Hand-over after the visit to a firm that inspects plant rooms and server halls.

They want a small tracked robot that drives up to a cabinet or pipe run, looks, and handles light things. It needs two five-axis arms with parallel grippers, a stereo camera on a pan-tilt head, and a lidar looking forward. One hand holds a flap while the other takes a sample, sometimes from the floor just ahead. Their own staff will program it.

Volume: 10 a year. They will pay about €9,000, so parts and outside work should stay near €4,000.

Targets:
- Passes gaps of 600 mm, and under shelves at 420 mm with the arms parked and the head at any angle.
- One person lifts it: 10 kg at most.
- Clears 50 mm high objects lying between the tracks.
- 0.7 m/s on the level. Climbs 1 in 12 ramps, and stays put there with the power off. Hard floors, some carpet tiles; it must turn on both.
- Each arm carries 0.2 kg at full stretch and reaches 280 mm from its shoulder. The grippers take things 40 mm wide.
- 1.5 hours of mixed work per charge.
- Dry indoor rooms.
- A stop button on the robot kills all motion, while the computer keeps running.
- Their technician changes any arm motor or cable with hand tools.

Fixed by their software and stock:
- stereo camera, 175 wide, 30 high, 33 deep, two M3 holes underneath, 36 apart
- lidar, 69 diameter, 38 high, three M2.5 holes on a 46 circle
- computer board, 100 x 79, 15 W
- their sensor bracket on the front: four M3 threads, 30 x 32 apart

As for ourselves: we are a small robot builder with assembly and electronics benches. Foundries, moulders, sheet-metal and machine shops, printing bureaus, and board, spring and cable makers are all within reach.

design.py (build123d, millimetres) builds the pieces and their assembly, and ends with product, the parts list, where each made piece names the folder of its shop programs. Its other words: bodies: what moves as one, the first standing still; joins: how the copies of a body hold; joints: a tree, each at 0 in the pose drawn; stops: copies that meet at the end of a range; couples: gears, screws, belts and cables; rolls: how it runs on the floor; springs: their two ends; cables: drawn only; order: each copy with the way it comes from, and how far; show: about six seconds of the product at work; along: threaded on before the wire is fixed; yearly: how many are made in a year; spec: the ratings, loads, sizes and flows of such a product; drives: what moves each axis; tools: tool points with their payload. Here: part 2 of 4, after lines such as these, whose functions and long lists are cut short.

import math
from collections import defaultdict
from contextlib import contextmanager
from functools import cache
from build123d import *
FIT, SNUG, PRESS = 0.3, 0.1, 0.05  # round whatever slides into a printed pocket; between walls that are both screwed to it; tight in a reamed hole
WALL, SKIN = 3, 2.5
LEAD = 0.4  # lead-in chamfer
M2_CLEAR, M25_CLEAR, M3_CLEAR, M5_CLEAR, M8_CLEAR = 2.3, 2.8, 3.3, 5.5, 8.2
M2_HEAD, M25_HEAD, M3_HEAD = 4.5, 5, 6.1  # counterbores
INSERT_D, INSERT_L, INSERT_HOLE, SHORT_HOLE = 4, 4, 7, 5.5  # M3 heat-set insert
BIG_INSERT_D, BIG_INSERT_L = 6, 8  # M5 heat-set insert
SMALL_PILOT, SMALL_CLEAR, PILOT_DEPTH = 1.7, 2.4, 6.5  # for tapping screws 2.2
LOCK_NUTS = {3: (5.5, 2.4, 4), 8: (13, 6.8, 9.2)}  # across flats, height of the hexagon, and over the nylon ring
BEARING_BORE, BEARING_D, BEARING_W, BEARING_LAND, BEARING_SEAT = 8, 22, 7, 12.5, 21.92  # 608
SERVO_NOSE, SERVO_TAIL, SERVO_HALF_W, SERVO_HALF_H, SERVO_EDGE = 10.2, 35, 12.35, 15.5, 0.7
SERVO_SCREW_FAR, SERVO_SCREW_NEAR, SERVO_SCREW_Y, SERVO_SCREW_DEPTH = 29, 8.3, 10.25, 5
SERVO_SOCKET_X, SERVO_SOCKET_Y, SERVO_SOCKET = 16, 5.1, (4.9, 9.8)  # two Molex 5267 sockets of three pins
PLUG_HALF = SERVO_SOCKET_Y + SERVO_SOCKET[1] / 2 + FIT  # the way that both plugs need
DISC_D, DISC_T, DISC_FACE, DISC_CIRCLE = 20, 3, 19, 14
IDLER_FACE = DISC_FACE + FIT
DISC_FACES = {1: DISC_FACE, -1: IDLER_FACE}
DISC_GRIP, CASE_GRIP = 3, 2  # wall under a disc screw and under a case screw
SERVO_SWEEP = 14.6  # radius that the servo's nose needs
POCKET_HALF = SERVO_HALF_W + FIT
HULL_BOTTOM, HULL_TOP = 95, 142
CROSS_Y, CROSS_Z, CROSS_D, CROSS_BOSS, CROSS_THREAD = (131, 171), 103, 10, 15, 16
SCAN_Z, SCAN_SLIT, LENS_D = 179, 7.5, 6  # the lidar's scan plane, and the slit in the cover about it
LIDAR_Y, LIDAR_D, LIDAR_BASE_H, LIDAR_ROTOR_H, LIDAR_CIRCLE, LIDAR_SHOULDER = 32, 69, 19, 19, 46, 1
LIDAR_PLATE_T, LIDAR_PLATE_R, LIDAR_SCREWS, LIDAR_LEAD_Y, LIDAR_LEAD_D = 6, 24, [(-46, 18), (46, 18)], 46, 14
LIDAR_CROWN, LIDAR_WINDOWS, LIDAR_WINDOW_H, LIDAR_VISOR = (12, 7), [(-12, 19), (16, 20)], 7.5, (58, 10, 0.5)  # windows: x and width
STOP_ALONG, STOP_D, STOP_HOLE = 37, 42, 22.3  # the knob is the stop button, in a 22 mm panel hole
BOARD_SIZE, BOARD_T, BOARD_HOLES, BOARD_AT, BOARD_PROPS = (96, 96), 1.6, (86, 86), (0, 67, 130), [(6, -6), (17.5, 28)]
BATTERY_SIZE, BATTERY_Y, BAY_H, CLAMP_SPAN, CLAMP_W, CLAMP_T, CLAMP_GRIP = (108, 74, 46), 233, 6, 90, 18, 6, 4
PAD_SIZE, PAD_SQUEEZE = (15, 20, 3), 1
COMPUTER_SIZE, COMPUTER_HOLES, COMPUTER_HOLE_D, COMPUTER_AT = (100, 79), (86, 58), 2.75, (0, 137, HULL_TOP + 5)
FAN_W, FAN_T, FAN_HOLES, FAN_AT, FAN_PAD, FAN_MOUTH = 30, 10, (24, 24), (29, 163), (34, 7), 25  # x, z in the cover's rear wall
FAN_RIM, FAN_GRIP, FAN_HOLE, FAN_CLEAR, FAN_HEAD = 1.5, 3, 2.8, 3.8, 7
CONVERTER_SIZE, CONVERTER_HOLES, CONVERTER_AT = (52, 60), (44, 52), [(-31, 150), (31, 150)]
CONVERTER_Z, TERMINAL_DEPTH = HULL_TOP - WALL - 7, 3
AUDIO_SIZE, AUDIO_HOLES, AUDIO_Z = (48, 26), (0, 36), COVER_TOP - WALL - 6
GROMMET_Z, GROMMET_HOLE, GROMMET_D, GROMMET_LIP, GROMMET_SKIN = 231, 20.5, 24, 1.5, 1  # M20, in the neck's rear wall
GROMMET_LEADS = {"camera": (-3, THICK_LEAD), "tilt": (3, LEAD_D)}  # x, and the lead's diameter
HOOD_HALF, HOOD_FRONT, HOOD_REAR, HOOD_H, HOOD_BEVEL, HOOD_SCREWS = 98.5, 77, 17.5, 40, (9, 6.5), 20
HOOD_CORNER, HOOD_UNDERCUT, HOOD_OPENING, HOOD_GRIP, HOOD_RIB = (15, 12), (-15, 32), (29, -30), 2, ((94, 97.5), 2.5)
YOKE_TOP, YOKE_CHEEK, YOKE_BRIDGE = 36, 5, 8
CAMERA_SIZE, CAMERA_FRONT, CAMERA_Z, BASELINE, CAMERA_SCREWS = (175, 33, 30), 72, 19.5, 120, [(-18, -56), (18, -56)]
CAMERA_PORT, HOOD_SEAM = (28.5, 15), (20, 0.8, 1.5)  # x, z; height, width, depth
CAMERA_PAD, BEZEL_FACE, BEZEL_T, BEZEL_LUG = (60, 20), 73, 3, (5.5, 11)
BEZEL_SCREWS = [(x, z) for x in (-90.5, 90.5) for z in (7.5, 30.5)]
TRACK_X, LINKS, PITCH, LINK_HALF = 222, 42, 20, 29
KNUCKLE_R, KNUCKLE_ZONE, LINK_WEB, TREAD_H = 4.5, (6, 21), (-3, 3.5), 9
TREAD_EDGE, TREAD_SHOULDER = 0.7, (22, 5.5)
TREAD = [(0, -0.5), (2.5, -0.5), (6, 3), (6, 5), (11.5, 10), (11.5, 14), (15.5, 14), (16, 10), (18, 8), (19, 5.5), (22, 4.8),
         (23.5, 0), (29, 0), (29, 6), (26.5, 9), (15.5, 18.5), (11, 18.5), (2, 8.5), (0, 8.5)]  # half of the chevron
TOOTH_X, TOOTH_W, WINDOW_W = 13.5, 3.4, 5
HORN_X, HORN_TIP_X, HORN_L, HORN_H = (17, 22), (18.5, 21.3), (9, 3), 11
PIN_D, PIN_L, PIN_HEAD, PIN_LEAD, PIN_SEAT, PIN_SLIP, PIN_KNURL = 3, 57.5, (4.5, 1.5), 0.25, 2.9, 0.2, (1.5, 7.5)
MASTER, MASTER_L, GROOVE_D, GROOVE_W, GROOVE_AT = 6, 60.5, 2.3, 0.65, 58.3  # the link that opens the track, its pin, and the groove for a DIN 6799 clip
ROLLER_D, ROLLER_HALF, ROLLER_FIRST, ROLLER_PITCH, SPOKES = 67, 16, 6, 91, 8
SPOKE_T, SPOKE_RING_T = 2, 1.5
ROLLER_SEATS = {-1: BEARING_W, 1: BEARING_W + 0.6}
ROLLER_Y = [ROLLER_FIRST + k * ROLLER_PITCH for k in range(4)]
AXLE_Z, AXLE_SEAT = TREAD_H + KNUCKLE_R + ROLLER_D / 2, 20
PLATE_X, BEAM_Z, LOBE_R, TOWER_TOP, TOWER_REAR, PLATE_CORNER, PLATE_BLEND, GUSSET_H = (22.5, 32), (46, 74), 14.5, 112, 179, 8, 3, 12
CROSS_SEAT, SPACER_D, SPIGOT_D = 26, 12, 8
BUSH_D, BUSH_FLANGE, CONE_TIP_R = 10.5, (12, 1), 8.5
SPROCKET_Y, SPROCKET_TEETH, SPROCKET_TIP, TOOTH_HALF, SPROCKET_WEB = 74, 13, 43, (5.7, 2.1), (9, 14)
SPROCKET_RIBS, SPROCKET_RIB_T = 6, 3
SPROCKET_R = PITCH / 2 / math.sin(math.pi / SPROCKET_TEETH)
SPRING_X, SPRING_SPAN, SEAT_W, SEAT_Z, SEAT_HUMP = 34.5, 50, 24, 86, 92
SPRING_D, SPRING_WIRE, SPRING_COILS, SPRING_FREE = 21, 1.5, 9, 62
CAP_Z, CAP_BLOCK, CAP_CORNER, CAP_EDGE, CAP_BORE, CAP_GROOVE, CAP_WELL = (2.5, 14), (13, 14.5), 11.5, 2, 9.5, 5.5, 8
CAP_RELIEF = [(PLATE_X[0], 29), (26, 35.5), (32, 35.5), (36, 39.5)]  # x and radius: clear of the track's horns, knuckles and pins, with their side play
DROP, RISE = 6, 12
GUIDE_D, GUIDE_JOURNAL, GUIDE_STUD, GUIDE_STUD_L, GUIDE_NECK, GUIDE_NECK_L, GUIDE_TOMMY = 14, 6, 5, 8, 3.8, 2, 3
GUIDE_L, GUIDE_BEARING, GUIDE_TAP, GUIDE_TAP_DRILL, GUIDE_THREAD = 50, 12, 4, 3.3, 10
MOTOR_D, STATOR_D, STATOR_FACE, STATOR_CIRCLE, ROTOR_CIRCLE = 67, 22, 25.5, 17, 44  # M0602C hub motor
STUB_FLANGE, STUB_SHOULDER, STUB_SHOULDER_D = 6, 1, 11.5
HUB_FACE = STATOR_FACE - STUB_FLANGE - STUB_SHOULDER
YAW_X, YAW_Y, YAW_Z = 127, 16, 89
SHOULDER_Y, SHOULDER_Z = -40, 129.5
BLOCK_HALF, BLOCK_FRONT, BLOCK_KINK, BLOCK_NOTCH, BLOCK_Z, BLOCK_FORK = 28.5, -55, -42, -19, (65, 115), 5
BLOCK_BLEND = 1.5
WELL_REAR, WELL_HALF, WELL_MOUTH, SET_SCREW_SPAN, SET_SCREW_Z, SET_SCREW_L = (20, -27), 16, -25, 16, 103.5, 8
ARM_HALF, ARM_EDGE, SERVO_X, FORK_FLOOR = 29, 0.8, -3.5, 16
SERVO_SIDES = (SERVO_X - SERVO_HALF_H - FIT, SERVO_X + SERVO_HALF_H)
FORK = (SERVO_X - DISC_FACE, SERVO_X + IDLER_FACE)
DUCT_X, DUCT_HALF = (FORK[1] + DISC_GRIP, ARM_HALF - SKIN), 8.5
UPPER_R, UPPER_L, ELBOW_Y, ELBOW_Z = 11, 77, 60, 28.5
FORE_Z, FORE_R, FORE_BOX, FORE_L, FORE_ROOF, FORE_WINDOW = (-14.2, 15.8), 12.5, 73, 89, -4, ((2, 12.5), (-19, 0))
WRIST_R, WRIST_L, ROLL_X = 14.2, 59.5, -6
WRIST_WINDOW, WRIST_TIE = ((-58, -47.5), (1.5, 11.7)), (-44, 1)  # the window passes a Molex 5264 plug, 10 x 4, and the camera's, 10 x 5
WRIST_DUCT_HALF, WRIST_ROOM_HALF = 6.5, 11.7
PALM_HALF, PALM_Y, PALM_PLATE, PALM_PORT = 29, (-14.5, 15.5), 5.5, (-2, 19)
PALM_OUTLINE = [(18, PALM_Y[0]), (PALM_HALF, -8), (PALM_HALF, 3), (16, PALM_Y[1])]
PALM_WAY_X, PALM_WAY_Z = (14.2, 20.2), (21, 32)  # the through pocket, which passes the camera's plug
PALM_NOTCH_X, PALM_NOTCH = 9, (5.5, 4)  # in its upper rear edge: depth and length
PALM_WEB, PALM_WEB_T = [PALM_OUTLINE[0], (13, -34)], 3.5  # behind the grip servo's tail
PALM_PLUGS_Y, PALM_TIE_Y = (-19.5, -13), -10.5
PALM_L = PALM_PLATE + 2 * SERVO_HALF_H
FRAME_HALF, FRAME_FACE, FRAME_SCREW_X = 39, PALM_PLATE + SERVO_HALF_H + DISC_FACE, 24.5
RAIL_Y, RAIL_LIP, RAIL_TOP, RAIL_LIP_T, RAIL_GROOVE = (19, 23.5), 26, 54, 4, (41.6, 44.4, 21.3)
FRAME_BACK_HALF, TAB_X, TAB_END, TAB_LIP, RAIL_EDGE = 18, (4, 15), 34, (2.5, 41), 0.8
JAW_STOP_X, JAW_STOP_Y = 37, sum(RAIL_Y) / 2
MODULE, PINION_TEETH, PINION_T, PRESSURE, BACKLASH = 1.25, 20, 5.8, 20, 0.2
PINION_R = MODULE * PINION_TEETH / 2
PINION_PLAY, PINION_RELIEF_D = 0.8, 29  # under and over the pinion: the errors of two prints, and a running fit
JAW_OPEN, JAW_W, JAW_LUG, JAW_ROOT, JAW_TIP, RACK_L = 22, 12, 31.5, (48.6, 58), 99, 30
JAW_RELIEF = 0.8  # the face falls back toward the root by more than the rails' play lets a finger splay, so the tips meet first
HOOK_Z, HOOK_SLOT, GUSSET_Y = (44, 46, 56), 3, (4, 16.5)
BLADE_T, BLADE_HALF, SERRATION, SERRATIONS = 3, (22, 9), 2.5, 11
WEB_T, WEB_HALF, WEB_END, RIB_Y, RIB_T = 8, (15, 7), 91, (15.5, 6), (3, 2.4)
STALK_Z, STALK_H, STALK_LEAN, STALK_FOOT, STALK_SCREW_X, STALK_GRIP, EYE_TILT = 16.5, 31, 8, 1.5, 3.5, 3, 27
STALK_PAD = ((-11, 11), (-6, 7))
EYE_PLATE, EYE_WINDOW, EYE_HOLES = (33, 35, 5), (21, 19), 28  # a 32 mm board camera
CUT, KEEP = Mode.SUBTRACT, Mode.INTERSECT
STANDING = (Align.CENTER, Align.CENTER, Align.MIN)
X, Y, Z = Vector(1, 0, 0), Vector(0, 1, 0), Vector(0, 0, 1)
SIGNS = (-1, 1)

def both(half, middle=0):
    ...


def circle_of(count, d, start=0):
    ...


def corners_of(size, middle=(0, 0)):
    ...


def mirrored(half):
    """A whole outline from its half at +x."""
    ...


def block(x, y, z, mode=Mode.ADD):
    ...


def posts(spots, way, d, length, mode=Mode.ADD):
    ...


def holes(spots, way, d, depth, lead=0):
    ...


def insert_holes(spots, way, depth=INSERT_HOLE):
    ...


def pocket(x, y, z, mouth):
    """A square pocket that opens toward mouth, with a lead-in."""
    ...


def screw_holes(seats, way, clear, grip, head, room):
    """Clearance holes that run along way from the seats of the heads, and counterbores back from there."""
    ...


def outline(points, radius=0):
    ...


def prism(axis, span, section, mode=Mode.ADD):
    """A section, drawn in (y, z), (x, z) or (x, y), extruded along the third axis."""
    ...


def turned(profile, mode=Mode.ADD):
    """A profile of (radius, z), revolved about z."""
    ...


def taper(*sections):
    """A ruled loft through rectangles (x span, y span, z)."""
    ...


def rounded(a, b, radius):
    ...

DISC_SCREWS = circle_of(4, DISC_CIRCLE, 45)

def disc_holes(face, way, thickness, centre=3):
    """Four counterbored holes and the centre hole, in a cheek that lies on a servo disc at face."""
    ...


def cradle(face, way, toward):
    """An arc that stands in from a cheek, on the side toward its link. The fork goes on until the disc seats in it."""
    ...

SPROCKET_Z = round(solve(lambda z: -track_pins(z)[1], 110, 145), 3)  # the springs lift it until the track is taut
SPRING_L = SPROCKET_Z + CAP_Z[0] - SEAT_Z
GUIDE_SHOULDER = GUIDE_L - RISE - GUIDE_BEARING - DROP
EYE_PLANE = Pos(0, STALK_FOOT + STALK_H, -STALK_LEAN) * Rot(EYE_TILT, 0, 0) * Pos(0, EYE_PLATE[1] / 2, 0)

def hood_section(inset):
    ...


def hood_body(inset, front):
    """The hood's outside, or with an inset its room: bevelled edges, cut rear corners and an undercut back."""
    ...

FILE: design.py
@cache
def make_hood():
    seat = -BEZEL_FACE + BEZEL_T
    with BuildPart() as hood:
        add(hood_body(0, HOOD_FRONT))
        add(hood_body(SKIN, HOOD_FRONT), mode=CUT)
        block(both(HOOD_HALF), (-HOOD_FRONT, HOOD_SEAM[2] - HOOD_FRONT), both(HOOD_SEAM[1] / 2, HOOD_SEAM[0]), CUT)  # seam across the rim
        for s in SIGNS:  # a rib along each lower edge
            block([s * x for x in HOOD_RIB[0]], (-HOOD_FRONT, HOOD_UNDERCUT[0]), (-HOOD_RIB[1], 0))
        # Opening and pad for the tilt yoke
        block(both(HOOD_OPENING[0]), (HOOD_OPENING[1], HOOD_REAR), (0, YOKE_TOP - WALL), CUT)
        block(both(DISC_FACE + YOKE_CHEEK), both(HOOD_REAR - 1), (YOKE_TOP, HOOD_H))
        screw_holes([(x, y, YOKE_TOP + HOOD_GRIP) for x, y in corners_of((HOOD_SCREWS, HOOD_SCREWS))], -Z, M3_CLEAR, HOOD_GRIP, M3_HEAD + 0.4, WALL)
        # The camera stands on a pad
        under = CAMERA_Z - CAMERA_SIZE[2] / 2
        block(both(CAMERA_PAD[0] / 2), both(CAMERA_PAD[1] / 2, CAMERA_SCREWS[0][1]), (0, under))
        screw_holes([(x, y, under - SKIN) for x, y in CAMERA_SCREWS], Z, M3_CLEAR, SKIN, M3_HEAD, under)
        for x, z in BEZEL_SCREWS:
            block((x - math.copysign(BEZEL_LUG[0] / 2, x), math.copysign(HOOD_HALF - SKIN, x)), (seat, seat + BEZEL_LUG[1]), both(BEZEL_LUG[0] / 2, z))
        holes([(x, seat, z) for x, z in BEZEL_SCREWS], Y, SMALL_PILOT, BEZEL_LUG[1] - 2)
    return hood.part


@cache
def make_bezel():
    span = (-BEZEL_FACE, -BEZEL_FACE + BEZEL_T)
    with BuildPart() as bezel:
        prism("y", span, hood_section(SKIN + FIT))
        with BuildSketch(Plane.XZ.offset(BEZEL_FACE)):
            with Locations((0, CAMERA_Z)):
                SlotOverall(CAMERA_SIZE[0] + 2 * FIT, CAMERA_SIZE[2] + FIT)
        extrude(amount=-BEZEL_T, mode=CUT)
        holes([(x, span[0], z) for x, z in BEZEL_SCREWS], Y, SMALL_CLEAR, BEZEL_T)
    return bezel.part


# ---- Track unit

def chain_link(seat):
    """Its own pin lies in the three knuckles at y = 0, with a hole of seat in the first; the two at y = PITCH run on the next link's pin."""
    inner, outer = KNUCKLE_ZONE
    gap, tall = KNUCKLE_R + FIT, both(HORN_H)
    with BuildPart() as link:
        block(both(LINK_HALF), (0, PITCH), LINK_WEB)
        posts([(-LINK_HALF, y, 0) for y in (0, PITCH)], X, 2 * KNUCKLE_R, 2 * LINK_HALF)
        for s in SIGNS:  # windows for the sprocket's teeth
            block(both(WINDOW_W / 2, s * TOOTH_X), (0, PITCH - KNUCKLE_R), tall, CUT)
        prism("z", (LINK_WEB[1], TREAD_H), outline(mirrored(TREAD)))
        chamfer(link.faces().sort_by(Axis.Z)[-1].edges(), TREAD_EDGE)
        for s in SIGNS:  # the chevron falls off at its ends
            prism("y", both(PITCH), outline([(s * TREAD_SHOULDER[0], TREAD_H), (s * LINK_HALF, TREAD_H), (s * LINK_HALF, TREAD_SHOULDER[1])]), CUT)
        block(both(inner + FIT), both(gap, PITCH), tall, CUT)
        for s in SIGNS:
            block((s * inner, s * outer), both(gap), tall, CUT)
            block((s * (outer - FIT), s * LINK_HALF), both(gap, PITCH), tall, CUT)
            taper((sorted(s * x for x in HORN_X), both(HORN_L[0] / 2, PITCH / 2), LINK_WEB[0]),
                  (sorted(s * x for x in HORN_TIP_X), both(HORN_L[1] / 2, PITCH / 2), -HORN_H))
        # Loose holes are set back by their play, so that the taut track has the sprocket's pitch
        holes([(LINK_HALF, max(seat - PIN_D, 0) / 2, 0)], -X, seat, LINK_HALF - outer, LEAD)
        holes([(outer, PIN_SLIP / 2, 0)], -X, PIN_D + PIN_SLIP, LINK_HALF + outer)
        holes([(LINK_HALF, PITCH - FIT / 2, 0)], -X, PIN_D + FIT, 2 * LINK_HALF)
    return link.part


@cache
def make_track_link():
    return chain_link(PIN_SEAT)


@cache
def make_master_link():
    # Its pin slides in by hand
    return chain_link(PIN_D + PIN_SLIP)


@cache
def make_link_pin():
    # A diamond knurl under the head bites into the link's first knuckle; it is drawn plain
    with BuildPart() as pin:
        posts([(0, 0, 0)], -Z, PIN_D, PIN_L)
        posts([(0, 0, 0)], Z, *PIN_HEAD)
        chamfer(pin.edges().sort_by(Axis.Z)[0], PIN_LEAD)
    return pin.part


@cache
def make_master_pin():
    # A plain pin that a clip keeps in the master link
    with BuildPart() as pin:
        posts([(0, 0, 0)], -Z, PIN_D, MASTER_L)
        posts([(0, 0, 0)], Z, *PIN_HEAD)
        chamfer(pin.edges().sort_by(Axis.Z)[0], PIN_LEAD)
        turned([(r / 2, -z) for r, z in ((GROOVE_D, GROOVE_AT), (PIN_D, GROOVE_AT), (PIN_D, GROOVE_AT + GROOVE_W), (GROOVE_D, GROOVE_AT + GROOVE_W))], CUT)
    return pin.part


@cache
def make_roller():
    r, hub = ROLLER_D / 2, BEARING_D / 2 + WALL
    with BuildPart() as roller:
        with BuildSketch():
            Circle(r)
            Circle(r - SKIN, mode=CUT)
            Circle((r + hub) / 2)
            Circle((r + hub) / 2 - SPOKE_RING_T, mode=CUT)
            with PolarLocations((r - 1) / 2, SPOKES):
                Rectangle(r - 1, SPOKE_T)
            Circle(hub)
            Circle(BEARING_D / 2 - 2, mode=CUT)
        extrude(amount=ROLLER_HALF, both=True)
        chamfer(roller.edges().filter_by(GeomType.CIRCLE).group_by(SortBy.RADIUS)[-1], 0.8)
        for s, depth in ROLLER_SEATS.items():
            holes([(0, 0, s * ROLLER_HALF)], -s * Z, BEARING_SEAT, depth, LEAD)
    return roller.part


def tube(outer, bore, length):
    with BuildPart() as piece:
        Cylinder(outer / 2, length)
        Cylinder(bore / 2, length, mode=CUT)
    return piece.part


ROLLER_SPACER = (12, 9, 2 * (ROLLER_HALF - BEARING_W))
BUSH_L = AXLE_SEAT - ROLLER_HALF
CROSS_L = 2 * (TRACK_X - CROSS_SEAT)


@cache
def make_roller_spacer():
    return tube(*ROLLER_SPACER)


@cache
def make_plate_spacer():
    # Its spigots pass through both side plates, so the cross screw (3.5 N m) clamps washer, spacer and rod, metal on metal
    with BuildPart() as spacer:
        Cylinder((SPIGOT_D + PRESS) / 2, 2 * CROSS_SEAT)
        chamfer(spacer.edges().filter_by(GeomType.CIRCLE), PIN_LEAD)
        Cylinder(SPACER_D / 2, 2 * PLATE_X[0])
        Cylinder(M5_CLEAR / 2, 2 * CROSS_SEAT, mode=CUT)
    return spacer.part


@cache
def make_axle_bush():
    # It leads the axle screw's force (8 N m) through the side plate to the bearing's inner ring
    with BuildPart() as bush:
        posts([(0, 0, 0)], Z, BUSH_D + PRESS, BUSH_L)
        chamfer(bush.edges().sort_by(Axis.Z)[-1], PIN_LEAD)
        posts([(0, 0, 0)], Z, *BUSH_FLANGE)
        holes([(0, 0, 0)], Z, M8_CLEAR, BUSH_L)
    return bush.part


@cache
def make_cross_rod():
    # It runs through hull and wings, and carries both track units
    with BuildPart() as rod:
        Cylinder(CROSS_D / 2, CROSS_L)
        chamfer(rod.edges().filter_by(GeomType.CIRCLE), 0.5)
        for s in SIGNS:
            holes([(0, 0, s * CROSS_L / 2)], -s * Z, 5, CROSS_THREAD)
            holes([(0, 0, s * CROSS_L / 2)], -s * Z, 4.2, CROSS_THREAD + 4)
    return rod.part


def seat_outline():
    with BuildSketch(mode=Mode.PRIVATE) as sketch:
        with Locations((SPRING_X, 0)):
            SlotCenterToCenter(SPRING_SPAN, SEAT_W, rotation=90)
    return sketch.sketch


@cache
def make_left_side_plate():
    """The plate on the +x side of either track."""
    front, rear = ROLLER_Y[0] - LOBE_R, ROLLER_Y[-1] + LOBE_R
    seat = both((SPRING_SPAN + SEAT_W) / 2, SPROCKET_Y)
    axles, springs = [(y, AXLE_Z) for y in ROLLER_Y], [(SPRING_X, y) for y in both(SPRING_SPAN / 2, SPROCKET_Y)]
    with BuildPart() as plate:
        with BuildSketch(Plane.YZ.offset(PLATE_X[0])) as side:
            Polygon((front, AXLE_Z), (ROLLER_Y[0], BEAM_Z[0]), (ROLLER_Y[-1], BEAM_Z[0]), (rear, AXLE_Z), (rear, BEAM_Z[1]), (TOWER_REAR, BEAM_Z[1]), (TOWER_REAR, TOWER_TOP),
                    (seat[1] + 1, TOWER_TOP), (seat[1] + 1, SEAT_Z), (springs[0][1], SEAT_Z), (springs[0][1], BEAM_Z[1]), (front, BEAM_Z[1]), align=None)
            fillet([v for v in side.vertices() if (round(v.X, 1), round(v.Y)) in ((front, BEAM_Z[1]), (rear, BEAM_Z[1]), (TOWER_REAR, TOWER_TOP))], PLATE_CORNER)
            fillet([v for v in side.vertices() if (round(v.X), round(v.Y)) == (TOWER_REAR, BEAM_Z[1])], PLATE_BLEND)
            with Locations(*axles):
                Circle(LOBE_R)
        extrude(amount=PLATE_X[1] - PLATE_X[0])
        # Spring seat, with its hump and gusset
        prism("z", (BEAM_Z[1], SEAT_Z), Pos(0, SPROCKET_Y) * seat_outline())
        prism("x", (PLATE_X[0], SPRING_X + SEAT_W / 2), rounded(both(SPRING_SPAN / 2 - SPRING_D / 2 - 1, SPROCKET_Y), (BEAM_Z[1], SEAT_HUMP), PLATE_BLEND))
        prism("y", both(SPRING_SPAN / 2, SPROCKET_Y), outline([(PLATE_X[1], BEAM_Z[1]), (SPRING_X + SEAT_W / 2 - 2, BEAM_Z[1]), (PLATE_X[1], BEAM_Z[1] - GUSSET_H)]))
        holes([(x, y, SEAT_Z) for x, y in springs], -Z, BIG_INSERT_D, BIG_INSERT_L + 2)
        # Cones with reamed holes for the axle bushes, and hexagon pockets
        tip = ROLLER_HALF + BUSH_FLANGE[1]
        with Locations(*[Plane((PLATE_X[0], y, z), z_dir=-X) for y, z in axles]):
            Cone(LOBE_R - 1.5, CONE_TIP_R, PLATE_X[0] - tip, align=STANDING)
        holes([(tip, y, z) for y, z in axles], X, BUSH_D, PLATE_X[1], PIN_LEAD)
        with BuildSketch(Plane.YZ.offset(AXLE_SEAT)):
            with Locations(*axles):
                RegularPolygon((LOCK_NUTS[8][0] + FIT) / 2, 6, major_radius=False, rotation=30)  # an M8 nut
        extrude(amount=PLATE_X[1] - AXLE_SEAT, mode=CUT)
        # Reamed holes for the spacers' spigots, and sockets for the rods' ends or the cross screws' washers
        holes([(PLATE_X[0], y, CROSS_Z) for y in CROSS_Y], X, SPIGOT_D, PLATE_X[1], LEAD)
        holes([(PLATE_X[1], y, CROSS_Z) for y in CROSS_Y], -X, CROSS_D + 0.2, PLATE_X[1] - CROSS_SEAT, LEAD)
    return plate.part


@cache
def make_right_side_plate():
    return mirror(make_left_side_plate(), Plane.YZ)


STATOR_SCREWS = circle_of(3, STATOR_CIRCLE, 90)
STATOR_GRIP = 5.5


@cache
def make_spring_cap():
    """About the sprocket's axis. It holds the motor's stator inboard, and the stub axle outboard."""
    outer, sleeve = SPRING_X + SEAT_W / 2, SEAT_Z + GUIDE_SHOULDER + DROP - SPROCKET_Z
    guides = lambda z: [(SPRING_X, y, z) for y in both(SPRING_SPAN / 2)]
    with BuildPart() as cap:
        prism("z", CAP_Z, rounded(both(SEAT_W / 2, SPRING_X), both((SPRING_SPAN + SEAT_W) / 2), CAP_CORNER))
        fillet(cap.faces().sort_by(Axis.Z)[-1].edges(), CAP_EDGE)
        # The track runs round its inner corners, which are relieved about the sprocket's axis
        revolve(outline([*CAP_RELIEF, (CAP_RELIEF[-1][0], SPROCKET_R), (PLATE_X[0], SPROCKET_R)]), Axis.X, mode=CUT)
        block((PLATE_X[0], outer), both(CAP_BLOCK[0]), (-CAP_BLOCK[1], CAP_Z[0]))
        # A sleeve inside each spring slides on the guide rod. The floor of its well rises against the rod's stop screw when the track is open.
        posts(guides(sleeve), Z, GUIDE_D, CAP_Z[0] - sleeve)
        holes(guides(sleeve), Z, GUIDE_JOURNAL + FIT, GUIDE_BEARING, LEAD)
        holes(guides(sleeve + GUIDE_BEARING), Z, CAP_WELL, CAP_Z[1] - sleeve)
        holes([(PLATE_X[0], 0, 0)], X, STATOR_D + 0.2, STATOR_FACE - PLATE_X[0], LEAD)
        holes([(STATOR_FACE, 0, 0)], X, CAP_BORE, SEAT_W)
        block((PLATE_X[0], outer), both(CAP_GROOVE / 2), (-CAP_BLOCK[1], 0), CUT)  # slot through which the motor's lead is laid in, with its plug on
        screw_holes([(STATOR_FACE + STATOR_GRIP, y, z) for y, z in STATOR_SCREWS], -X, M25_CLEAR, STATOR_GRIP, M25_HEAD - 0.2, SEAT_W)
    return cap.part


GUIDE_PROFILE = [(0, -GUIDE_STUD_L), (GUIDE_STUD / 2 - 0.6, -GUIDE_STUD_L), (GUIDE_STUD / 2, 0.6 - GUIDE_STUD_L), (GUIDE_STUD / 2, -GUIDE_NECK_L), (GUIDE_NECK / 2, -GUIDE_NECK_L),
                 (GUIDE_NECK / 2, 0), (GUIDE_D / 2, 0), (GUIDE_D / 2, GUIDE_SHOULDER - 1), (GUIDE_D / 2 - 1, GUIDE_SHOULDER), (GUIDE_JOURNAL / 2, GUIDE_SHOULDER),
                 (GUIDE_JOURNAL / 2, GUIDE_L - 0.5), (GUIDE_JOURNAL / 2 - 0.5, GUIDE_L), (0, GUIDE_L)]


@cache
def make_guide_rod():
    """It guides spring and cap. Its shoulder ends the cap's way down, and a screw in its tip the way up. A tommy bar turns it in."""
    with BuildPart() as rod:
        turned(GUIDE_PROFILE)
        holes([(-GUIDE_D / 2, 0, GUIDE_SHOULDER / 2)], X, GUIDE_TOMMY, GUIDE_D)
        holes([(0, 0, GUIDE_L)], -Z, GUIDE_TAP, GUIDE_THREAD)
        holes([(0, 0, GUIDE_L)], -Z, GUIDE_TAP_DRILL, GUIDE_THREAD + 2.5)
    return rod.part


@cache
def make_spring():
    # 13.6 N each as fitted, which keeps 42 N in the track against the motor's 26 N at stall, and 4.3 N at the top of the take-up; the coils are drawn as a tube
    with BuildPart() as spring:
        posts([(0, 0, 0)], Z, SPRING_D, SPRING_L)
        holes([(0, 0, 0)], Z, SPRING_D - 2 * SPRING_WIRE, SPRING_L)
    return spring.part


STUB_JOURNAL, STUB_L = BEARING_BORE - 0.01, STUB_FLANGE + STUB_SHOULDER + BEARING_W
STUB_PROFILE = [(0, 0), (STATOR_D / 2 - 0.5, 0), (STATOR_D / 2, 0.5), (STATOR_D / 2, STUB_FLANGE), (STUB_SHOULDER_D / 2, STUB_FLANGE), (STUB_SHOULDER_D / 2, STUB_FLANGE + STUB_SHOULDER),
                (STUB_JOURNAL / 2, STUB_FLANGE + STUB_SHOULDER), (STUB_JOURNAL / 2, STUB_L - 0.5), (STUB_JOURNAL / 2 - 0.5, STUB_L), (0, STUB_L)]


@cache
def make_stub_axle():
    # Its flange repeats the face of the motor's stator
    with BuildPart() as stub:
        turned(STUB_PROFILE)
        holes([(x, y, 0) for x, y in STATOR_SCREWS], Z, 2.5, STUB_FLANGE)
    return stub.part


@cache
def make_sprocket():
    """A cup over the motor's rotor; z points outboard, and a pin lies on +x."""
    rim = SPROCKET_R - KNUCKLE_R
    with BuildPart() as sprocket:
        posts([(0, 0, -ROLLER_HALF)], Z, 2 * rim, 2 * ROLLER_HALF)
        tooth = outline([(rim - 0.8, -TOOTH_HALF[0]), (SPROCKET_TIP, -TOOTH_HALF[1]), (SPROCKET_TIP, TOOTH_HALF[1]), (rim - 0.8, TOOTH_HALF[0])])
        teeth = [Pos(0, 0, s * TOOTH_X) * Rot(0, 0, 360 * (k + 0.5) / SPROCKET_TEETH) * tooth.face() for s in SIGNS for k in range(SPROCKET_TEETH)]
        extrude(teeth, TOOTH_W / 2, both=True)
        holes([(0, 0, -ROLLER_HALF)], Z, MOTOR_D + FIT, ROLLER_HALF + SPROCKET_WEB[0], 0.8)
        holes([(0, 0, ROLLER_HALF)], -Z, 2 * rim - 8, ROLLER_HALF - SPROCKET_WEB[1])
        posts([(0, 0, HUB_FACE)], -Z, BEARING_D + 8, HUB_FACE - SPROCKET_WEB[1])
        with BuildSketch(Plane.XY.offset(SPROCKET_WEB[1])):  # ribs from hub to rim
            with PolarLocations(rim / 2, SPROCKET_RIBS, 180 / SPROCKET_RIBS):
                Rectangle(rim - 4, SPROCKET_RIB_T)
        extrude(amount=ROLLER_HALF - SPROCKET_WEB[1])
        holes([(0, 0, HUB_FACE)], -Z, BEARING_SEAT, BEARING_W, LEAD)
        holes([(0, 0, HUB_FACE)], -Z, BEARING_D - 4, HUB_FACE)
        holes([(x, y, SPROCKET_WEB[1]) for x, y in circle_of(3, ROTOR_CIRCLE)], -Z, M3_CLEAR, SPROCKET_WEB[1])
    return sprocket.part


# ---- Arm. The outboard cheek of each link is a cable duct.

def link_bar(x, length, z, r):
    """A bar that is rounded about its joint, with broken edges; length is signed, along y."""
    with BuildPart(mode=Mode.PRIVATE) as bar:
        block(x, (0, length), z)
        with BuildSketch(Plane.YZ.offset(x[0])):
            with Locations((0, sum(z) / 2)):
                SlotOverall(z[1] - z[0], 2 * r, rotation=90)
        extrude(amount=x[1] - x[0])
        chamfer([edge for face in bar.faces().filter_by(Axis.X) for edge in face.edges()], ARM_EDGE)
    return bar.part


def forked_bar(length, z, r, gap):
    """A link's body, and its two cheeks with their holes for the servo discs."""
    add(link_bar(both(ARM_HALF), length, z, r))
    block(both(ARM_HALF), gap, z, CUT)
    add([link_bar(x, length, z, r) for x in ((-ARM_HALF, FORK[0]), (FORK[1], ARM_HALF))])
    disc_holes((FORK[0], 0, 0), -X, ARM_HALF)
    disc_holes((FORK[1], 0, 0), X, ARM_HALF)


def fork_cradles(toward):
    for x, way in zip(FORK, (-X, X)):
        cradle((x, 0, 0), way, toward)


SET_SCREWS = [(x, BLOCK_NOTCH, SET_SCREW_Z) for x in both(SET_SCREW_SPAN / 2, SERVO_X)]

@cache
def make_left_shoulder_block():
    tip, socket = UPPER_R + 0.5, SHOULDER_Z - SERVO_SOCKET_X - 6
    floor, jaws = SHOULDER_Z - SERVO_TAIL - FIT, (YAW_Z - IDLER_FACE, YAW_Z + DISC_FACE)
    with BuildPart() as shoulder:
        with BuildSketch(Plane.XY.offset(BLOCK_Z[0])) as plan:
            Polygon(*mirrored([(BLOCK_HALF, BLOCK_FRONT), (BLOCK_HALF, BLOCK_KINK), (tip * 0.92, tip * 0.38)]), align=None)
            fillet(plan.vertices().group_by(Axis.Y)[0], BLOCK_BLEND)
            fillet([v for v in plan.vertices() if round(v.Y) == BLOCK_KINK], BLOCK_HALF)
            Circle(tip)
        extrude(amount=BLOCK_Z[1] - BLOCK_Z[0])
        # Fork round the yaw servo
        block(both(BLOCK_HALF), (BLOCK_NOTCH, tip), jaws, CUT)
        block(both(BLOCK_HALF), (BLOCK_NOTCH - 4, tip), (jaws[1] + BLOCK_FORK, BLOCK_Z[1]), CUT)
        chamfer([edge for edge in shoulder.edges() if round(edge.center().Z, 2) in jaws and edge.center().Y > BLOCK_NOTCH + 1], LEAD)
        for z, way in zip(jaws, (-Z, Z)):
            disc_holes((0, 0, z), way, BLOCK_FORK)
            cradle((0, 0, z), way, -Y)
        # Pocket for the shoulder servo. Two set screws clamp its case to the front wall, which takes its torque
        pocket(SERVO_SIDES, (SHOULDER_Y - SERVO_HALF_W, SHOULDER_Y + POCKET_HALF), (floor, BLOCK_Z[1]), Z)
        holes(SET_SCREWS, -Y, M3_CLEAR, BLOCK_NOTCH - SHOULDER_Y)
        insert_holes(SET_SCREWS, -Y, SHORT_HOLE)
        # Cable well beside and under it
        well, front = SERVO_SIDES[1] + CASE_GRIP, BLOCK_FRONT + SKIN
        prism("z", (jaws[0] + 2, BLOCK_Z[1]), outline([(well, front), (BLOCK_HALF - SKIN, front), (BLOCK_HALF - SKIN, BLOCK_KINK), WELL_REAR, (well, WELL_REAR[1])]), CUT)
        block((SERVO_SIDES[1], well), both(PLUG_HALF, SHOULDER_Y), (socket, BLOCK_Z[1]), CUT)
        block(both(WELL_HALF), (front, BLOCK_NOTCH), (jaws[0] + 2, floor - WALL), CUT)
        block((0, BLOCK_HALF), (WELL_MOUTH, BLOCK_NOTCH), (jaws[0] + 2, floor - WALL), CUT)  # its mouth clears the loom over the whole yaw
        screw_holes([(well, y, SHOULDER_Z - SERVO_SCREW_FAR) for y in both(SERVO_SCREW_Y, SHOULDER_Y)], -X, M2_CLEAR, CASE_GRIP, M2_HEAD, BLOCK_HALF)
    return shoulder.part


@cache
def make_left_upper_arm():
    floor = ELBOW_Z - SERVO_TAIL - FIT
    with BuildPart() as arm:
        forked_bar(UPPER_L, both(UPPER_R), UPPER_R, both(FORK_FLOOR))
        block(FORK, (FORK_FLOOR + 6, ELBOW_Y - POCKET_HALF - 4), (floor, UPPER_R), CUT)
        pocket(SERVO_SIDES, both(POCKET_HALF, ELBOW_Y), (floor, UPPER_R), Z)
        block(DUCT_X, (-UPPER_R, ELBOW_Y + PLUG_HALF), both(DUCT_HALF), CUT)
        block(DUCT_X, (-UPPER_R, DUCT_HALF), both(UPPER_R), CUT)  # open round the axis, for the leads' swing
        block(DUCT_X, (0, UPPER_R), (-UPPER_R, 0), CUT)
        block((SERVO_SIDES[1], DUCT_X[1]), both(PLUG_HALF, ELBOW_Y), (3, UPPER_R), CUT)
        for side, way, gap in ((SERVO_SIDES[0], X, FIT), (SERVO_SIDES[1], -X, 0)):
            seats = [Vector(side, y, ELBOW_Z - SERVO_SCREW_FAR) - way * (CASE_GRIP - gap) for y in both(SERVO_SCREW_Y, ELBOW_Y)]
            screw_holes(seats, way, M2_CLEAR, CASE_GRIP, M2_HEAD, ARM_HALF)
        fork_cradles(Y)
    return arm.part


@cache
def make_left_forearm():
    tail = SERVO_TAIL - FORE_L
    with BuildPart() as arm:
        forked_bar(-FORE_BOX, FORE_Z, FORE_R, (FORE_ROOF, FORK_FLOOR))
        chamfer(arm.faces().sort_by(Axis.Y)[0].edges().filter_by(Axis.X), ARM_EDGE / 2)
        # The roof reaches almost to the elbow; the servo's nose turns under it
        block(FORK, (-FORK_FLOOR, 0), (FORE_Z[0], 0), CUT)
        holes([(FORK[0], 0, 0)], X, 2 * SERVO_SWEEP, FORK[1] - FORK[0])
        block(*FORE_WINDOW, (0, FORE_Z[1]), CUT)
        block(FORK, (tail + 4, 0), (FORE_Z[0] + SKIN, FORE_Z[1] - SKIN), CUT)
        # Pocket for the wrist servo, and the duct to its sockets
        pocket(SERVO_SIDES, (-FORE_BOX, tail + FIT), both(POCKET_HALF), -Y)
        block(DUCT_X, (-FORE_BOX, FORK_FLOOR), both(DUCT_HALF), CUT)
        block(DUCT_X, (-8, FORK_FLOOR), (FORE_Z[0], 0), CUT)
        block(DUCT_X, (2, FORK_FLOOR), FORE_Z, CUT)
        block((SERVO_SIDES[1], DUCT_X[1]), (-FORE_BOX, -FORE_BOX + 8), both(PLUG_HALF), CUT)
        screw_holes([(SERVO_SIDES[1] + CASE_GRIP, SERVO_SCREW_FAR - FORE_L, z) for z in both(SERVO_SCREW_Y)], -X, M2_CLEAR, CASE_GRIP, M2_HEAD, ARM_HALF)
        fork_cradles(-Y)
    return arm.part


@cache
def make_left_wrist():
    back = 2 * SERVO_HALF_H - WRIST_L
    inboard = (SKIN - ARM_HALF, ROLL_X - SERVO_NOSE - FIT - 2)
    with BuildPart() as wrist:
        forked_bar(-WRIST_L, both(WRIST_R), WRIST_R, both(FORK_FLOOR))
        # The roll servo lies across, its tail flush with the outboard side
        pocket((ROLL_X - SERVO_NOSE - FIT, ARM_HALF), (-WRIST_L, back), both(POCKET_HALF), -Y)
        screw_holes([(ROLL_X + SERVO_SCREW_NEAR, back + CASE_GRIP, z) for z in both(SERVO_SCREW_Y)], -Y, M2_CLEAR, CASE_GRIP, M2_HEAD, -back)
        # Duct from the cheek and behind the servo, with room for its plugs
        block(DUCT_X, (back, WRIST_R), both(DUCT_HALF), CUT)
        block(DUCT_X, (-1, WRIST_R), both(WRIST_R), CUT)
        block((inboard[0], DUCT_X[1]), (back, -FORK_FLOOR - 2), both(WRIST_DUCT_HALF), CUT)
        block(both(SERVO_SOCKET[0] / 2 + 1, ROLL_X + SERVO_SOCKET_X), (back, -FORK_FLOOR - 2), both(PLUG_HALF), CUT)
        # Chamber that leads the gripper's two leads to the window, beside which they are tied
        block(inboard, (1.5 - WRIST_L, -FORK_FLOOR - 2), both(WRIST_ROOM_HALF), CUT)
        prism("x", (-ARM_HALF, inboard[0]), rounded(*WRIST_WINDOW, 1), CUT)
        holes([(-ARM_HALF, *WRIST_TIE)], X, M3_CLEAR, SKIN)
        fork_cradles(-Y)
    return wrist.part


@cache
def make_right_shoulder_block():
    return mirror(make_left_shoulder_block(), Plane.YZ)


@cache
def make_right_upper_arm():
    return mirror(make_left_upper_arm(), Plane.YZ)


@cache
def make_right_forearm():
    return mirror(make_left_forearm(), Plane.YZ)


@cache
def make_right_wrist():
    return mirror(make_left_wrist(), Plane.YZ)


# ---- Gripper

@cache
def make_palm():
    with BuildPart() as palm:
        prism("z", (0, PALM_L), outline(mirrored(PALM_OUTLINE)))
        prism("z", (PALM_PLATE - PALM_WEB_T, PALM_PLATE), outline(mirrored(PALM_WEB)))
        pocket(both(POCKET_HALF), (PALM_Y[0], SERVO_NOSE + FIT), (PALM_PLATE, PALM_L), Z)
        disc_holes((0, 0, 0), Z, PALM_PLATE)
        block(both(PLUG_HALF), PALM_PLUGS_Y, (0, PALM_PLATE), CUT)  # the servo's sockets
        insert_holes([(s * FRAME_SCREW_X, 0, PALM_L) for s in SIGNS], -Z)
        screw_holes([(x, PALM_Y[1] - STALK_GRIP, STALK_Z) for x in both(STALK_SCREW_X)], Y, SMALL_CLEAR, STALK_GRIP, M2_HEAD + 0.2, 5)
        for s in SIGNS:  # through pocket, side hole and notch
            block([s * x for x in PALM_WAY_X], PALM_Y, PALM_WAY_Z, CUT)
            holes([(s * PALM_HALF, *PALM_PORT)], -s * X, 4.5, 8)
            prism("x", (s * PALM_NOTCH_X, s * PALM_HALF), outline([(PALM_Y[1], 0), (PALM_Y[1], PALM_NOTCH[1]), (PALM_Y[1] - PALM_NOTCH[0], 0)]), CUT)
            holes([(s * sum(PALM_WAY_X) / 2, PALM_TIE_Y, 0)], Z, M3_CLEAR, PALM_WAY_Z[0])  # a tie through hole and pocket holds the leads to the underside
    return palm.part


def rail_section(gap):
    """The rail at +y, in (y, z)."""
    a, b, lip, top, under = RAIL_Y[0] - gap, RAIL_Y[1] + gap, RAIL_LIP + gap, RAIL_TOP + gap, RAIL_TOP - RAIL_LIP_T - gap
    return [(a, FRAME_FACE), (b, FRAME_FACE), (b, under), (lip, under), (lip, top), (a, top)]


@cache
def make_gripper_frame():
    with BuildPart() as frame:
        prism("x", both(FRAME_HALF), outline(mirrored([(FRAME_BACK_HALF, PALM_L), (RAIL_Y[1], FRAME_FACE)])))
        for s in SIGNS:
            prism("x", both(FRAME_HALF), outline([(s * y, z) for y, z in rail_section(0)]))
            block(both(FRAME_HALF), (s * RAIL_Y[0], s * RAIL_GROOVE[2]), RAIL_GROOVE[:2], CUT)
            # Tabs on the servo's tail, each with a lip
            block([s * x for x in TAB_X], (-FRAME_BACK_HALF, -TAB_END), (PALM_L, PALM_L + CASE_GRIP))
            block([s * x for x in TAB_X], (TAB_LIP[0] - TAB_END, -TAB_END), (PALM_L, TAB_LIP[1]))
        chamfer([edge for edge in frame.edges().filter_by(Axis.X).group_by(Axis.Z)[-1] if round(abs(edge.center().Y)) == RAIL_LIP], RAIL_EDGE)
        holes([(x, -SERVO_SCREW_FAR, PALM_L) for x in both(SERVO_SCREW_Y)], Z, M2_CLEAR, CASE_GRIP)
        holes([(0, 0, PALM_L)], Z, DISC_D + 1, FRAME_FACE, LEAD)
        holes([(0, 0, FRAME_FACE)], -Z, PINION_RELIEF_D, PINION_PLAY)  # the pinion lies on its disc alone
        holes([(s * FRAME_SCREW_X, 0, PALM_L) for s in SIGNS], Z, M3_CLEAR, FRAME_FACE)
        holes([(s * JAW_STOP_X, JAW_STOP_Y, RAIL_TOP) for s in SIGNS], -Z, SMALL_PILOT, 7.5)
    return frame.part


@cache
def make_pinion():
    # The grip servo's torque limit is set to its rated 1 N m: 40 N on each rack, and about 25 N at the fingertips.
    base, root, tip = PINION_R * math.cos(math.radians(PRESSURE)), PINION_R - 1.25 * MODULE, PINION_R + MODULE
    involute = lambda r: math.sqrt((r / base) ** 2 - 1) - math.acos(base / r)
    half = lambda r: (math.pi * MODULE - BACKLASH) / 4 / PINION_R + involute(PINION_R) - involute(max(r, base))
    flank = lambda r, s: (r * math.cos(half(r)), s * r * math.sin(half(r)))
    with BuildPart() as pinion:
        with BuildSketch(mode=Mode.PRIVATE) as tooth:
            with BuildLine():
                for s in SIGNS:
                    Line(flank(root - 0.3, s), flank(base, s))
                    ThreePointArc(flank(base, s), flank(PINION_R, s), flank(tip, s))
                for r in (root - 0.3, tip):
                    Line(flank(r, -1), flank(r, 1))
            make_face()
        with BuildSketch():
            Circle(root)
            with PolarLocations(0, PINION_TEETH):
                add(tooth.sketch)
        extrude(amount=PINION_T)
        screw_holes([(x, y, DISC_GRIP) for x, y in circle_of(4, DISC_CIRCLE)], -Z, M3_CLEAR, DISC_GRIP, M3_HEAD - 0.2, PINION_T)
        holes([(0, 0, 0)], Z, 6, PINION_T)
    return pinion.part


@cache
def make_finger():
    """Its tip grips on x = 0. Its rack lies at +y and runs under the other finger."""
    rack = (FRAME_FACE + 0.4, FRAME_FACE + PINION_T + PINION_PLAY)
    back, pitch, slope = RAIL_Y[0] - FIT, math.pi * MODULE, math.tan(math.radians(PRESSURE))
    hook = [(RAIL_Y[1], HOOK_Z[0]), (RAIL_LIP, HOOK_Z[0]), (JAW_LUG, HOOK_Z[1]), (JAW_LUG, HOOK_Z[2]), (RAIL_LIP, JAW_ROOT[1]), (RAIL_Y[1], JAW_ROOT[1])]
    with BuildPart() as finger:
        # Root, with a hook round each rail
        block((JAW_RELIEF, JAW_W), both(RAIL_LIP), JAW_ROOT)
        for s in SIGNS:
            prism("x", (JAW_RELIEF, JAW_W), outline([(s * y, z) for y, z in hook]))
            prism("x", (0, JAW_W), outline([(s * y, z) for y, z in rail_section(FIT)]), CUT)
            block(both(HOOK_SLOT / 2, JAW_W / 2), (s * (RAIL_LIP + 2), s * JAW_LUG), (FRAME_FACE, JAW_ROOT[1]), CUT)
        # Rack, its tongue in the rail's groove, and its gusset
        block((-RACK_L, JAW_W), (PINION_R - MODULE, back), rack)
        gap = lambda depth: pitch / 4 + BACKLASH / 4 - depth * slope
        space = outline([(-gap(-MODULE), -MODULE), (gap(-MODULE), -MODULE), (gap(1.25 * MODULE), 1.25 * MODULE), (-gap(1.25 * MODULE), 1.25 * MODULE)])
        extrude([Pos(k * pitch - JAW_OPEN, PINION_R, rack[0]) * space.face() for k in range(-2, 9)], rack[1] - rack[0], dir=Z, mode=CUT)
        block((-RACK_L, JAW_W), (back, RAIL_GROOVE[2] - FIT), (RAIL_GROOVE[0] + FIT, RAIL_GROOVE[1] - FIT))
        prism("z", (rack[1], JAW_ROOT[0] - 0.4), outline([(0, GUSSET_Y[0]), (0, back), (-JAW_OPEN, back), (-JAW_OPEN, GUSSET_Y[1])]))
        block((0, JAW_W), (GUSSET_Y[0], back), (rack[1], JAW_ROOT[0]))
        # Blade, web and two ribs
        taper(((JAW_RELIEF, BLADE_T + JAW_RELIEF), both(BLADE_HALF[0]), JAW_ROOT[1]), ((0, BLADE_T), both(BLADE_HALF[1]), JAW_TIP))
        taper(((1, WEB_T), both(WEB_HALF[0]), JAW_ROOT[1]), ((1, BLADE_T + 0.2), both(WEB_HALF[1]), WEB_END))
        for s in SIGNS:
            taper(((1, JAW_W), both(RIB_T[0] / 2, s * RIB_Y[0]), JAW_ROOT[1]), ((1, BLADE_T + 0.6), both(RIB_T[1] / 2, s * RIB_Y[1]), JAW_TIP))
        groove, fall = outline([(-0.5, -1.4), (0.5, 0), (-0.5, 1.4)]).face(), JAW_RELIEF / (JAW_TIP - JAW_ROOT[1])
        extrude([Plane.XZ * Pos(fall * SERRATION * k, JAW_TIP - SERRATION * k) * groove for k in range(1, SERRATIONS + 1)], BLADE_HALF[0], both=True, mode=CUT)
    return finger.part


@cache
def make_camera_stalk():
    """Its foot lies on y = 0; the camera looks down at the fingertips."""
    w, h, t = EYE_PLATE
    eye, top = Plane(EYE_PLANE), STALK_FOOT + STALK_H
    with BuildPart() as stalk:
        prism("y", (0, STALK_FOOT), rounded(*STALK_PAD, 2))
        loft([(Plane.XZ.offset(-y) * outline(mirrored([(half, z - deep), (half, z), (0, z + ridge)]))).face()
              for y, half, z, deep, ridge in ((STALK_FOOT, 7.5, 2.5, 6, 2.5), (top + 1.5, w / 2 - 1, -STALK_LEAN, 3, 0.5))], ruled=True)
        holes([(x, 0, 0) for x in both(STALK_SCREW_X)], Y, SMALL_PILOT, 7.5)
        extrude(eye * rounded(both(w / 2), both(h / 2), 2), -t, dir=eye.z_dir)
        extrude(eye * rounded(both(EYE_WINDOW[0] / 2), both(EYE_WINDOW[1] / 2), 1), -t, dir=eye.z_dir, mode=CUT)
        holes([eye.from_local_coords((x, y, 0)) for x, y in corners_of((EYE_HOLES, EYE_HOLES), (0, 1))], -eye.z_dir, SMALL_PILOT, t)
    return stalk.part


@cache
def make_power_board():
    # Fuses, battery gauge, stop circuit with watchdog, servo bus buffer and RS-485 port. It hangs under the roof with its sockets toward the belly opening
    with BuildPart() as board:
        prism("z", (0, BOARD_T), rounded(both(BOARD_SIZE[0] / 2), both(BOARD_SIZE[1] / 2), 0))
        holes([(x, y, 0) for x, y in corners_of(BOARD_HOLES)], Z, 3.2, BOARD_T)
    return board.part


# ---- Bought units

SERVO_SCREWS = [(x, y) for x in (SERVO_SCREW_NEAR, SERVO_SCREW_FAR) for y in both(SERVO_SCREW_Y)]


@cache
def make_servo_case():
    with BuildPart() as case:
        block((-SERVO_NOSE, SERVO_TAIL), both(SERVO_HALF_W), both(SERVO_HALF_H))
        fillet(case.faces().sort_by(Axis.X)[0].edges().filter_by(Axis.Z), 4)
        chamfer([edge for face in case.faces().filter_by(Axis.Z) for edge in face.edges()], SERVO_EDGE)
        for z in (-5, 9):  # seams between the three shells
            for s in SIGNS:
                block((-SERVO_NOSE, SERVO_TAIL), (s * (SERVO_HALF_W - 0.2), s * SERVO_HALF_W), both(0.15, z), CUT)
            block((-SERVO_NOSE, 0.2 - SERVO_NOSE), both(SERVO_HALF_W), both(0.15, z), CUT)
        holes([(0, 0, -SERVO_HALF_H)], Z, 6.06, 2 * SERVO_HALF_H)
        for s in SIGNS:
            holes([(x, y, s * SERVO_HALF_H) for x, y in SERVO_SCREWS], -s * Z, 2, SERVO_SCREW_DEPTH)
            block(both(SERVO_SOCKET[0] / 2, SERVO_SOCKET_X), both(SERVO_SOCKET[1] / 2, s * SERVO_SOCKET_Y), (-SERVO_HALF_H, 5 - SERVO_HALF_H), CUT)
    return case.part


def servo_output(faces):
    with BuildPart() as output:
        posts([(0, 0, -SERVO_HALF_H)], Z, 6, 2 * SERVO_HALF_H)
        for s in faces:
            posts([(0, 0, s * SERVO_HALF_H)], s * Z, 9, 1)
            posts([(0, 0, s * DISC_FACES[s])], -s * Z, DISC_D, DISC_T)
            holes([(x, y, s * DISC_FACES[s]) for x, y in DISC_SCREWS], -s * Z, 3, DISC_T)
            holes([(0, 0, s * DISC_FACES[s])], -s * Z, 2.5, 2)
    return output.part


@cache
def make_servo_discs():
    return servo_output(SIGNS)


@cache
def make_servo_horn():
    return servo_output((1,))


@cache
def make_motor_stator():
    with BuildPart() as stator:
        posts([(0, 0, -STATOR_FACE)], Z, STATOR_D, STATOR_FACE - ROLLER_HALF)
        posts([(0, 0, -ROLLER_HALF)], Z, 15, 21)
        posts([(0, 0, -13)], Z, MOTOR_D - 9, 14)  # windings and driver
        holes([(x, y, -STATOR_FACE) for x, y in STATOR_SCREWS], Z, 2.5, 6)
        holes([(0, 0, -STATOR_FACE)], Z, 7, 5)  # the lead leaves here
    return stator.part


@cache
def make_motor_rotor():
    with BuildPart() as rotor:
        posts([(0, 0, -ROLLER_HALF)], Z, MOTOR_D, ROLLER_HALF + SPROCKET_WEB[0])
        chamfer(rotor.edges().filter_by(GeomType.CIRCLE), 1)
        holes([(0, 0, -ROLLER_HALF)], Z, 15.06, 21.5)
        holes([(0, 0, -13.5)], Z, MOTOR_D - 8, 15)
        holes([(x, y, SPROCKET_WEB[0]) for x, y in circle_of(3, ROTOR_CIRCLE)], -Z, 3, 6)
    return rotor.part


@cache
def make_lidar_base():
    with BuildPart() as base:
        posts([(0, 0, 0)], Z, LIDAR_D, LIDAR_BASE_H - 0.5)
        chamfer(base.faces().sort_by(Axis.Z)[-1].edges(), LIDAR_SHOULDER)
        posts([(0, 0, 0)], Z, 30, LIDAR_BASE_H + 6)
        holes([(x, y, 0) for x, y in circle_of(3, LIDAR_CIRCLE, -90)], Z, 2.5, 6)
        block(both(5), both(2.5, LIDAR_LEAD_Y - LIDAR_Y), (0, 4), CUT)
    return base.part


@cache
def make_lidar_rotor():
    r, beam, (crown_w, crown_h) = (LIDAR_D - 1) / 2, SCAN_Z - HULL_TOP - LIDAR_PLATE_T - LIDAR_BASE_H, LIDAR_CROWN
    visor_w, visor_h, visor_depth = LIDAR_VISOR
    with BuildPart(mode=Mode.PRIVATE) as visor:
        prism("y", (-r, 0), rounded(both(visor_w / 2), both(visor_h / 2, beam), 4))
        holes([(0, 0, 0)], Z, 2 * (r - visor_depth), LIDAR_ROTOR_H)
    with BuildPart() as rotor:
        with BuildSketch(Plane.XZ):
            Polygon((0, 0), (r, 0), (r, LIDAR_ROTOR_H - crown_h), (r - crown_w, LIDAR_ROTOR_H), (0, LIDAR_ROTOR_H), align=None)
            with Locations((r - crown_w, LIDAR_ROTOR_H - crown_h)):
                Ellipse(crown_w, crown_h)
        revolve(axis=Axis.Z)
        add(visor.part, mode=CUT)
        holes([(0, 0, 0)], Z, 30.06, 6)
        for x, w in LIDAR_WINDOWS:  # of the laser and the receiver, each with its lens in a ring
            prism("y", (-r, -20), rounded(both(w / 2, x), both(LIDAR_WINDOW_H / 2, beam), 3), CUT)
            posts([(x, -20, beam)], -Y, LENS_D, 6)
            holes([(x, -26, beam)], Y, LENS_D - 1.5, 1)
    return rotor.part


@cache
def make_stereo_camera():
    w, d, h = CAMERA_SIZE
    with BuildPart() as camera:
        with BuildSketch(Plane.XZ.offset(CAMERA_FRONT)):
            with Locations((0, CAMERA_Z)):
                SlotOverall(w, h)
        extrude(amount=-d)
        fillet(camera.faces().sort_by(Axis.Y)[0].edges(), 1.5)
        holes([(x, -CAMERA_FRONT, CAMERA_Z) for x in both(BASELINE / 2)], Y, 18, 1, 0.6)
        holes([(CAMERA_PORT[0], -CAMERA_FRONT, CAMERA_PORT[1])], Y, 2, 1)
        holes([(x, y, CAMERA_Z - h / 2) for x, y in CAMERA_SCREWS], Z, 3, 6)
        block(both(4.5, -12), (d - CAMERA_FRONT - 4, d - CAMERA_FRONT), both(2, CAMERA_Z), CUT)  # the lead leaves here
    return camera.part


@cache
def make_wrist_camera():
    with BuildPart() as camera:
        block(both(16), both(16), (-1.6, 0))
        block(both(7), both(7), (0, 4))
        posts([(0, 0, 0)], Z, 10, 8.5)  # lens barrel, and its stepped nose
        posts([(0, 0, 0)], Z, 8, 12)
        holes([(0, 0, 12)], -Z, 6, 0.6)
        block(both(5), (2, 8), (-7, -1.6))  # socket
        holes([(x, y, 0) for x, y in corners_of((EYE_HOLES, EYE_HOLES))], -Z, 2.4, 1.6)
    return camera.part


def module_board(size, spots, hole=3.2):
    block(both(size[0] / 2), both(size[1] / 2), (0, BOARD_T))
    holes([(x, y, 0) for x, y in spots], Z, hole, BOARD_T)


@cache
def make_computer():
    rear = COMPUTER_SIZE[1] / 2
    with BuildPart() as computer:
        module_board(COMPUTER_SIZE, corners_of(COMPUTER_HOLES), COMPUTER_HOLE_D)
        block(both(35), (-30, 15), (BOARD_T, 9))  # module
        block(both(29), (-28, 13), (9, 29))  # heat sink with fan
        holes([(0, -7.5, 29)], -Z, 36, 7)
        posts([(0, -7.5, 22)], Z, 16, 6)
        for x, w, h in ((-31, 9, 11), (-14, 14.5, 16), (4, 14.5, 16), (22, 16, 14), (35, 7, 4)):  # supply, USB, USB, Ethernet, USB-C
            block(both(w / 2, x), (rear - 17, rear), (BOARD_T, BOARD_T + h))
        block((42, 47), both(24), (BOARD_T, 10))  # 40-pin header
    return computer.part


@cache
def make_converter():
    with BuildPart() as converter:
        module_board(CONVERTER_SIZE, corners_of(CONVERTER_HOLES))
        for s in SIGNS:
            block((s * 17, s * 26), both(20), (BOARD_T, 19))  # heat sinks
            block(both(6), (s * 22, s * 30), (BOARD_T, 12))  # terminals, and their mouths
            block(both(5), (s * (30 - TERMINAL_DEPTH), s * 30), (5, 11), CUT)
            posts([(x, s * 15.5, BOARD_T) for x in both(8)], Z, 10, 14)
        posts([(0, 0, BOARD_T)], Z, 20, 12)
    return converter.part


@cache
def make_audio_unit():
    w, d = AUDIO_SIZE
    with BuildPart() as unit:
        block(both(w / 2), both(d / 2), (-4, 5))
        block(both(5), both(AUDIO_HOLES[1] / 2 + 4), (-BOARD_T, 0))
        holes([(x, y, 0) for x, y in corners_of(AUDIO_HOLES)[:2]], -Z, 3.2, BOARD_T)
        holes([(0, 0, 5)], -Z, 22, 1.5)
    return unit.part


@cache
def make_battery():
    w, d, h = BATTERY_SIZE
    with BuildPart() as battery:
        prism("y", both(d / 2), rounded(both(w / 2), (0, h), 5))
    return battery.part


@cache
def make_battery_pad():
    w, d, h = PAD_SIZE
    with BuildPart() as pad:
        block(both(w / 2), both(d / 2), (-h, 0))
    return pad.part


@cache
def make_fan():
    with BuildPart() as fan:
        prism("z", (0, FAN_T), rounded(both(FAN_W / 2), both(FAN_W / 2), 2.5))
        holes([(0, 0, 0)], Z, FAN_W - 2, FAN_T)
        holes([(x, y, 0) for x, y in corners_of(FAN_HOLES)], Z, FAN_HOLE, FAN_T)
        posts([(0, 0, 0)], Z, 15, FAN_T - 1)
        block(both(FAN_W / 2), both(1), (0, 1.5))  # struts
        block(both(1), both(FAN_W / 2), (0, 1.5))
    return fan.part


@cache
def make_stop_button():
    with BuildPart() as button:
        turned([(0, -32), (10, -32), (10, -14), (11, -14), (11, 0), (15, 0), (15, 2), (9, 2), (9, 5), (STOP_D / 2, 5), (STOP_D / 2, 16.5), (STOP_D / 2 - 1, 17.5), (0, 17.5)])
        holes([(x, y, 5) for x, y in circle_of(36, STOP_D + 0.8)], Z, 2, 13)
    return button.part


@cache
def make_rocker_switch():
    with BuildPart() as switch:
        block(both(10.5), both(7.5), (0, 2))
        block(both(9.5), both(6.35), (-11, 0))
        block(both(3.9), both(2.4), (-17.1, -11))
        prism("y", both(5), outline([(-8.3, 2), (8.3, 2), (8.3, 5.1), (-8.3, 3.1)]))
    return switch.part


@cache
def make_charging_socket():
    # GX12, keyed: only the pack's own 21 V charger fits it
    with BuildPart() as socket:
        turned([(0, -13), (3.5, -13), (3.5, -10), (6, -10), (6, 0), (7.5, 0), (7.5, 1.5), (6, 1.5), (6, 6.5), (4.7, 6.5), (4.7, -2), (0, -2)])
        posts([(x, 0, -2) for x in both(2)], Z, 1.2, 6)
        block(both(0.6), (3.9, 5), (-2, 6.5))
    return socket.part


@cache
def make_grommet():
    # Slit on one side, so it goes round the leads after their plugs have passed the bare hole; its skin closes on each lead
    lip, waist = GROMMET_D / 2, GROMMET_HOLE / 2
    with BuildPart() as grommet:
        turned([(0, 0), (0, GROMMET_SKIN), (waist - 1, GROMMET_SKIN), (waist - 1, GROMMET_LIP), (lip - 1, GROMMET_LIP), (lip, 0), (waist, 0), (waist, -WALL), (waist + 0.8, -WALL),
                (waist - 0.5, -WALL - GROMMET_LIP), (waist - 2, -WALL - GROMMET_LIP), (waist - 2, 0)])
        for x, d in GROMMET_LEADS.values():
            holes([(x, 0, 0)], Z, d, GROMMET_SKIN)
    return grommet.part


# ---- Standard parts. Screws and guide rods that go into metal are set with medium threadlocker. M3 screws that bear on nylon take 0.3 N m.
# The collars' screws take 0.1 N m over their lock nuts' running torque.

HEADS = {"ISO4762": {2.5: (4.5, 2.5, 2), 3: (5.5, 3, 2.5), 5: (8.5, 5, 4), 8: (13, 8, 6)},  # diameter, height, key
         "ISO7380": {3: (5.7, 1.65, 2), 4: (7.6, 2.2, 2.5)}, "ISO7045": {2: (4, 1.6, 1.3)}, "TAPPING": {2.2: (4.2, 1.8, 1.3), 3.5: (6.6, 2.9, 2)}}
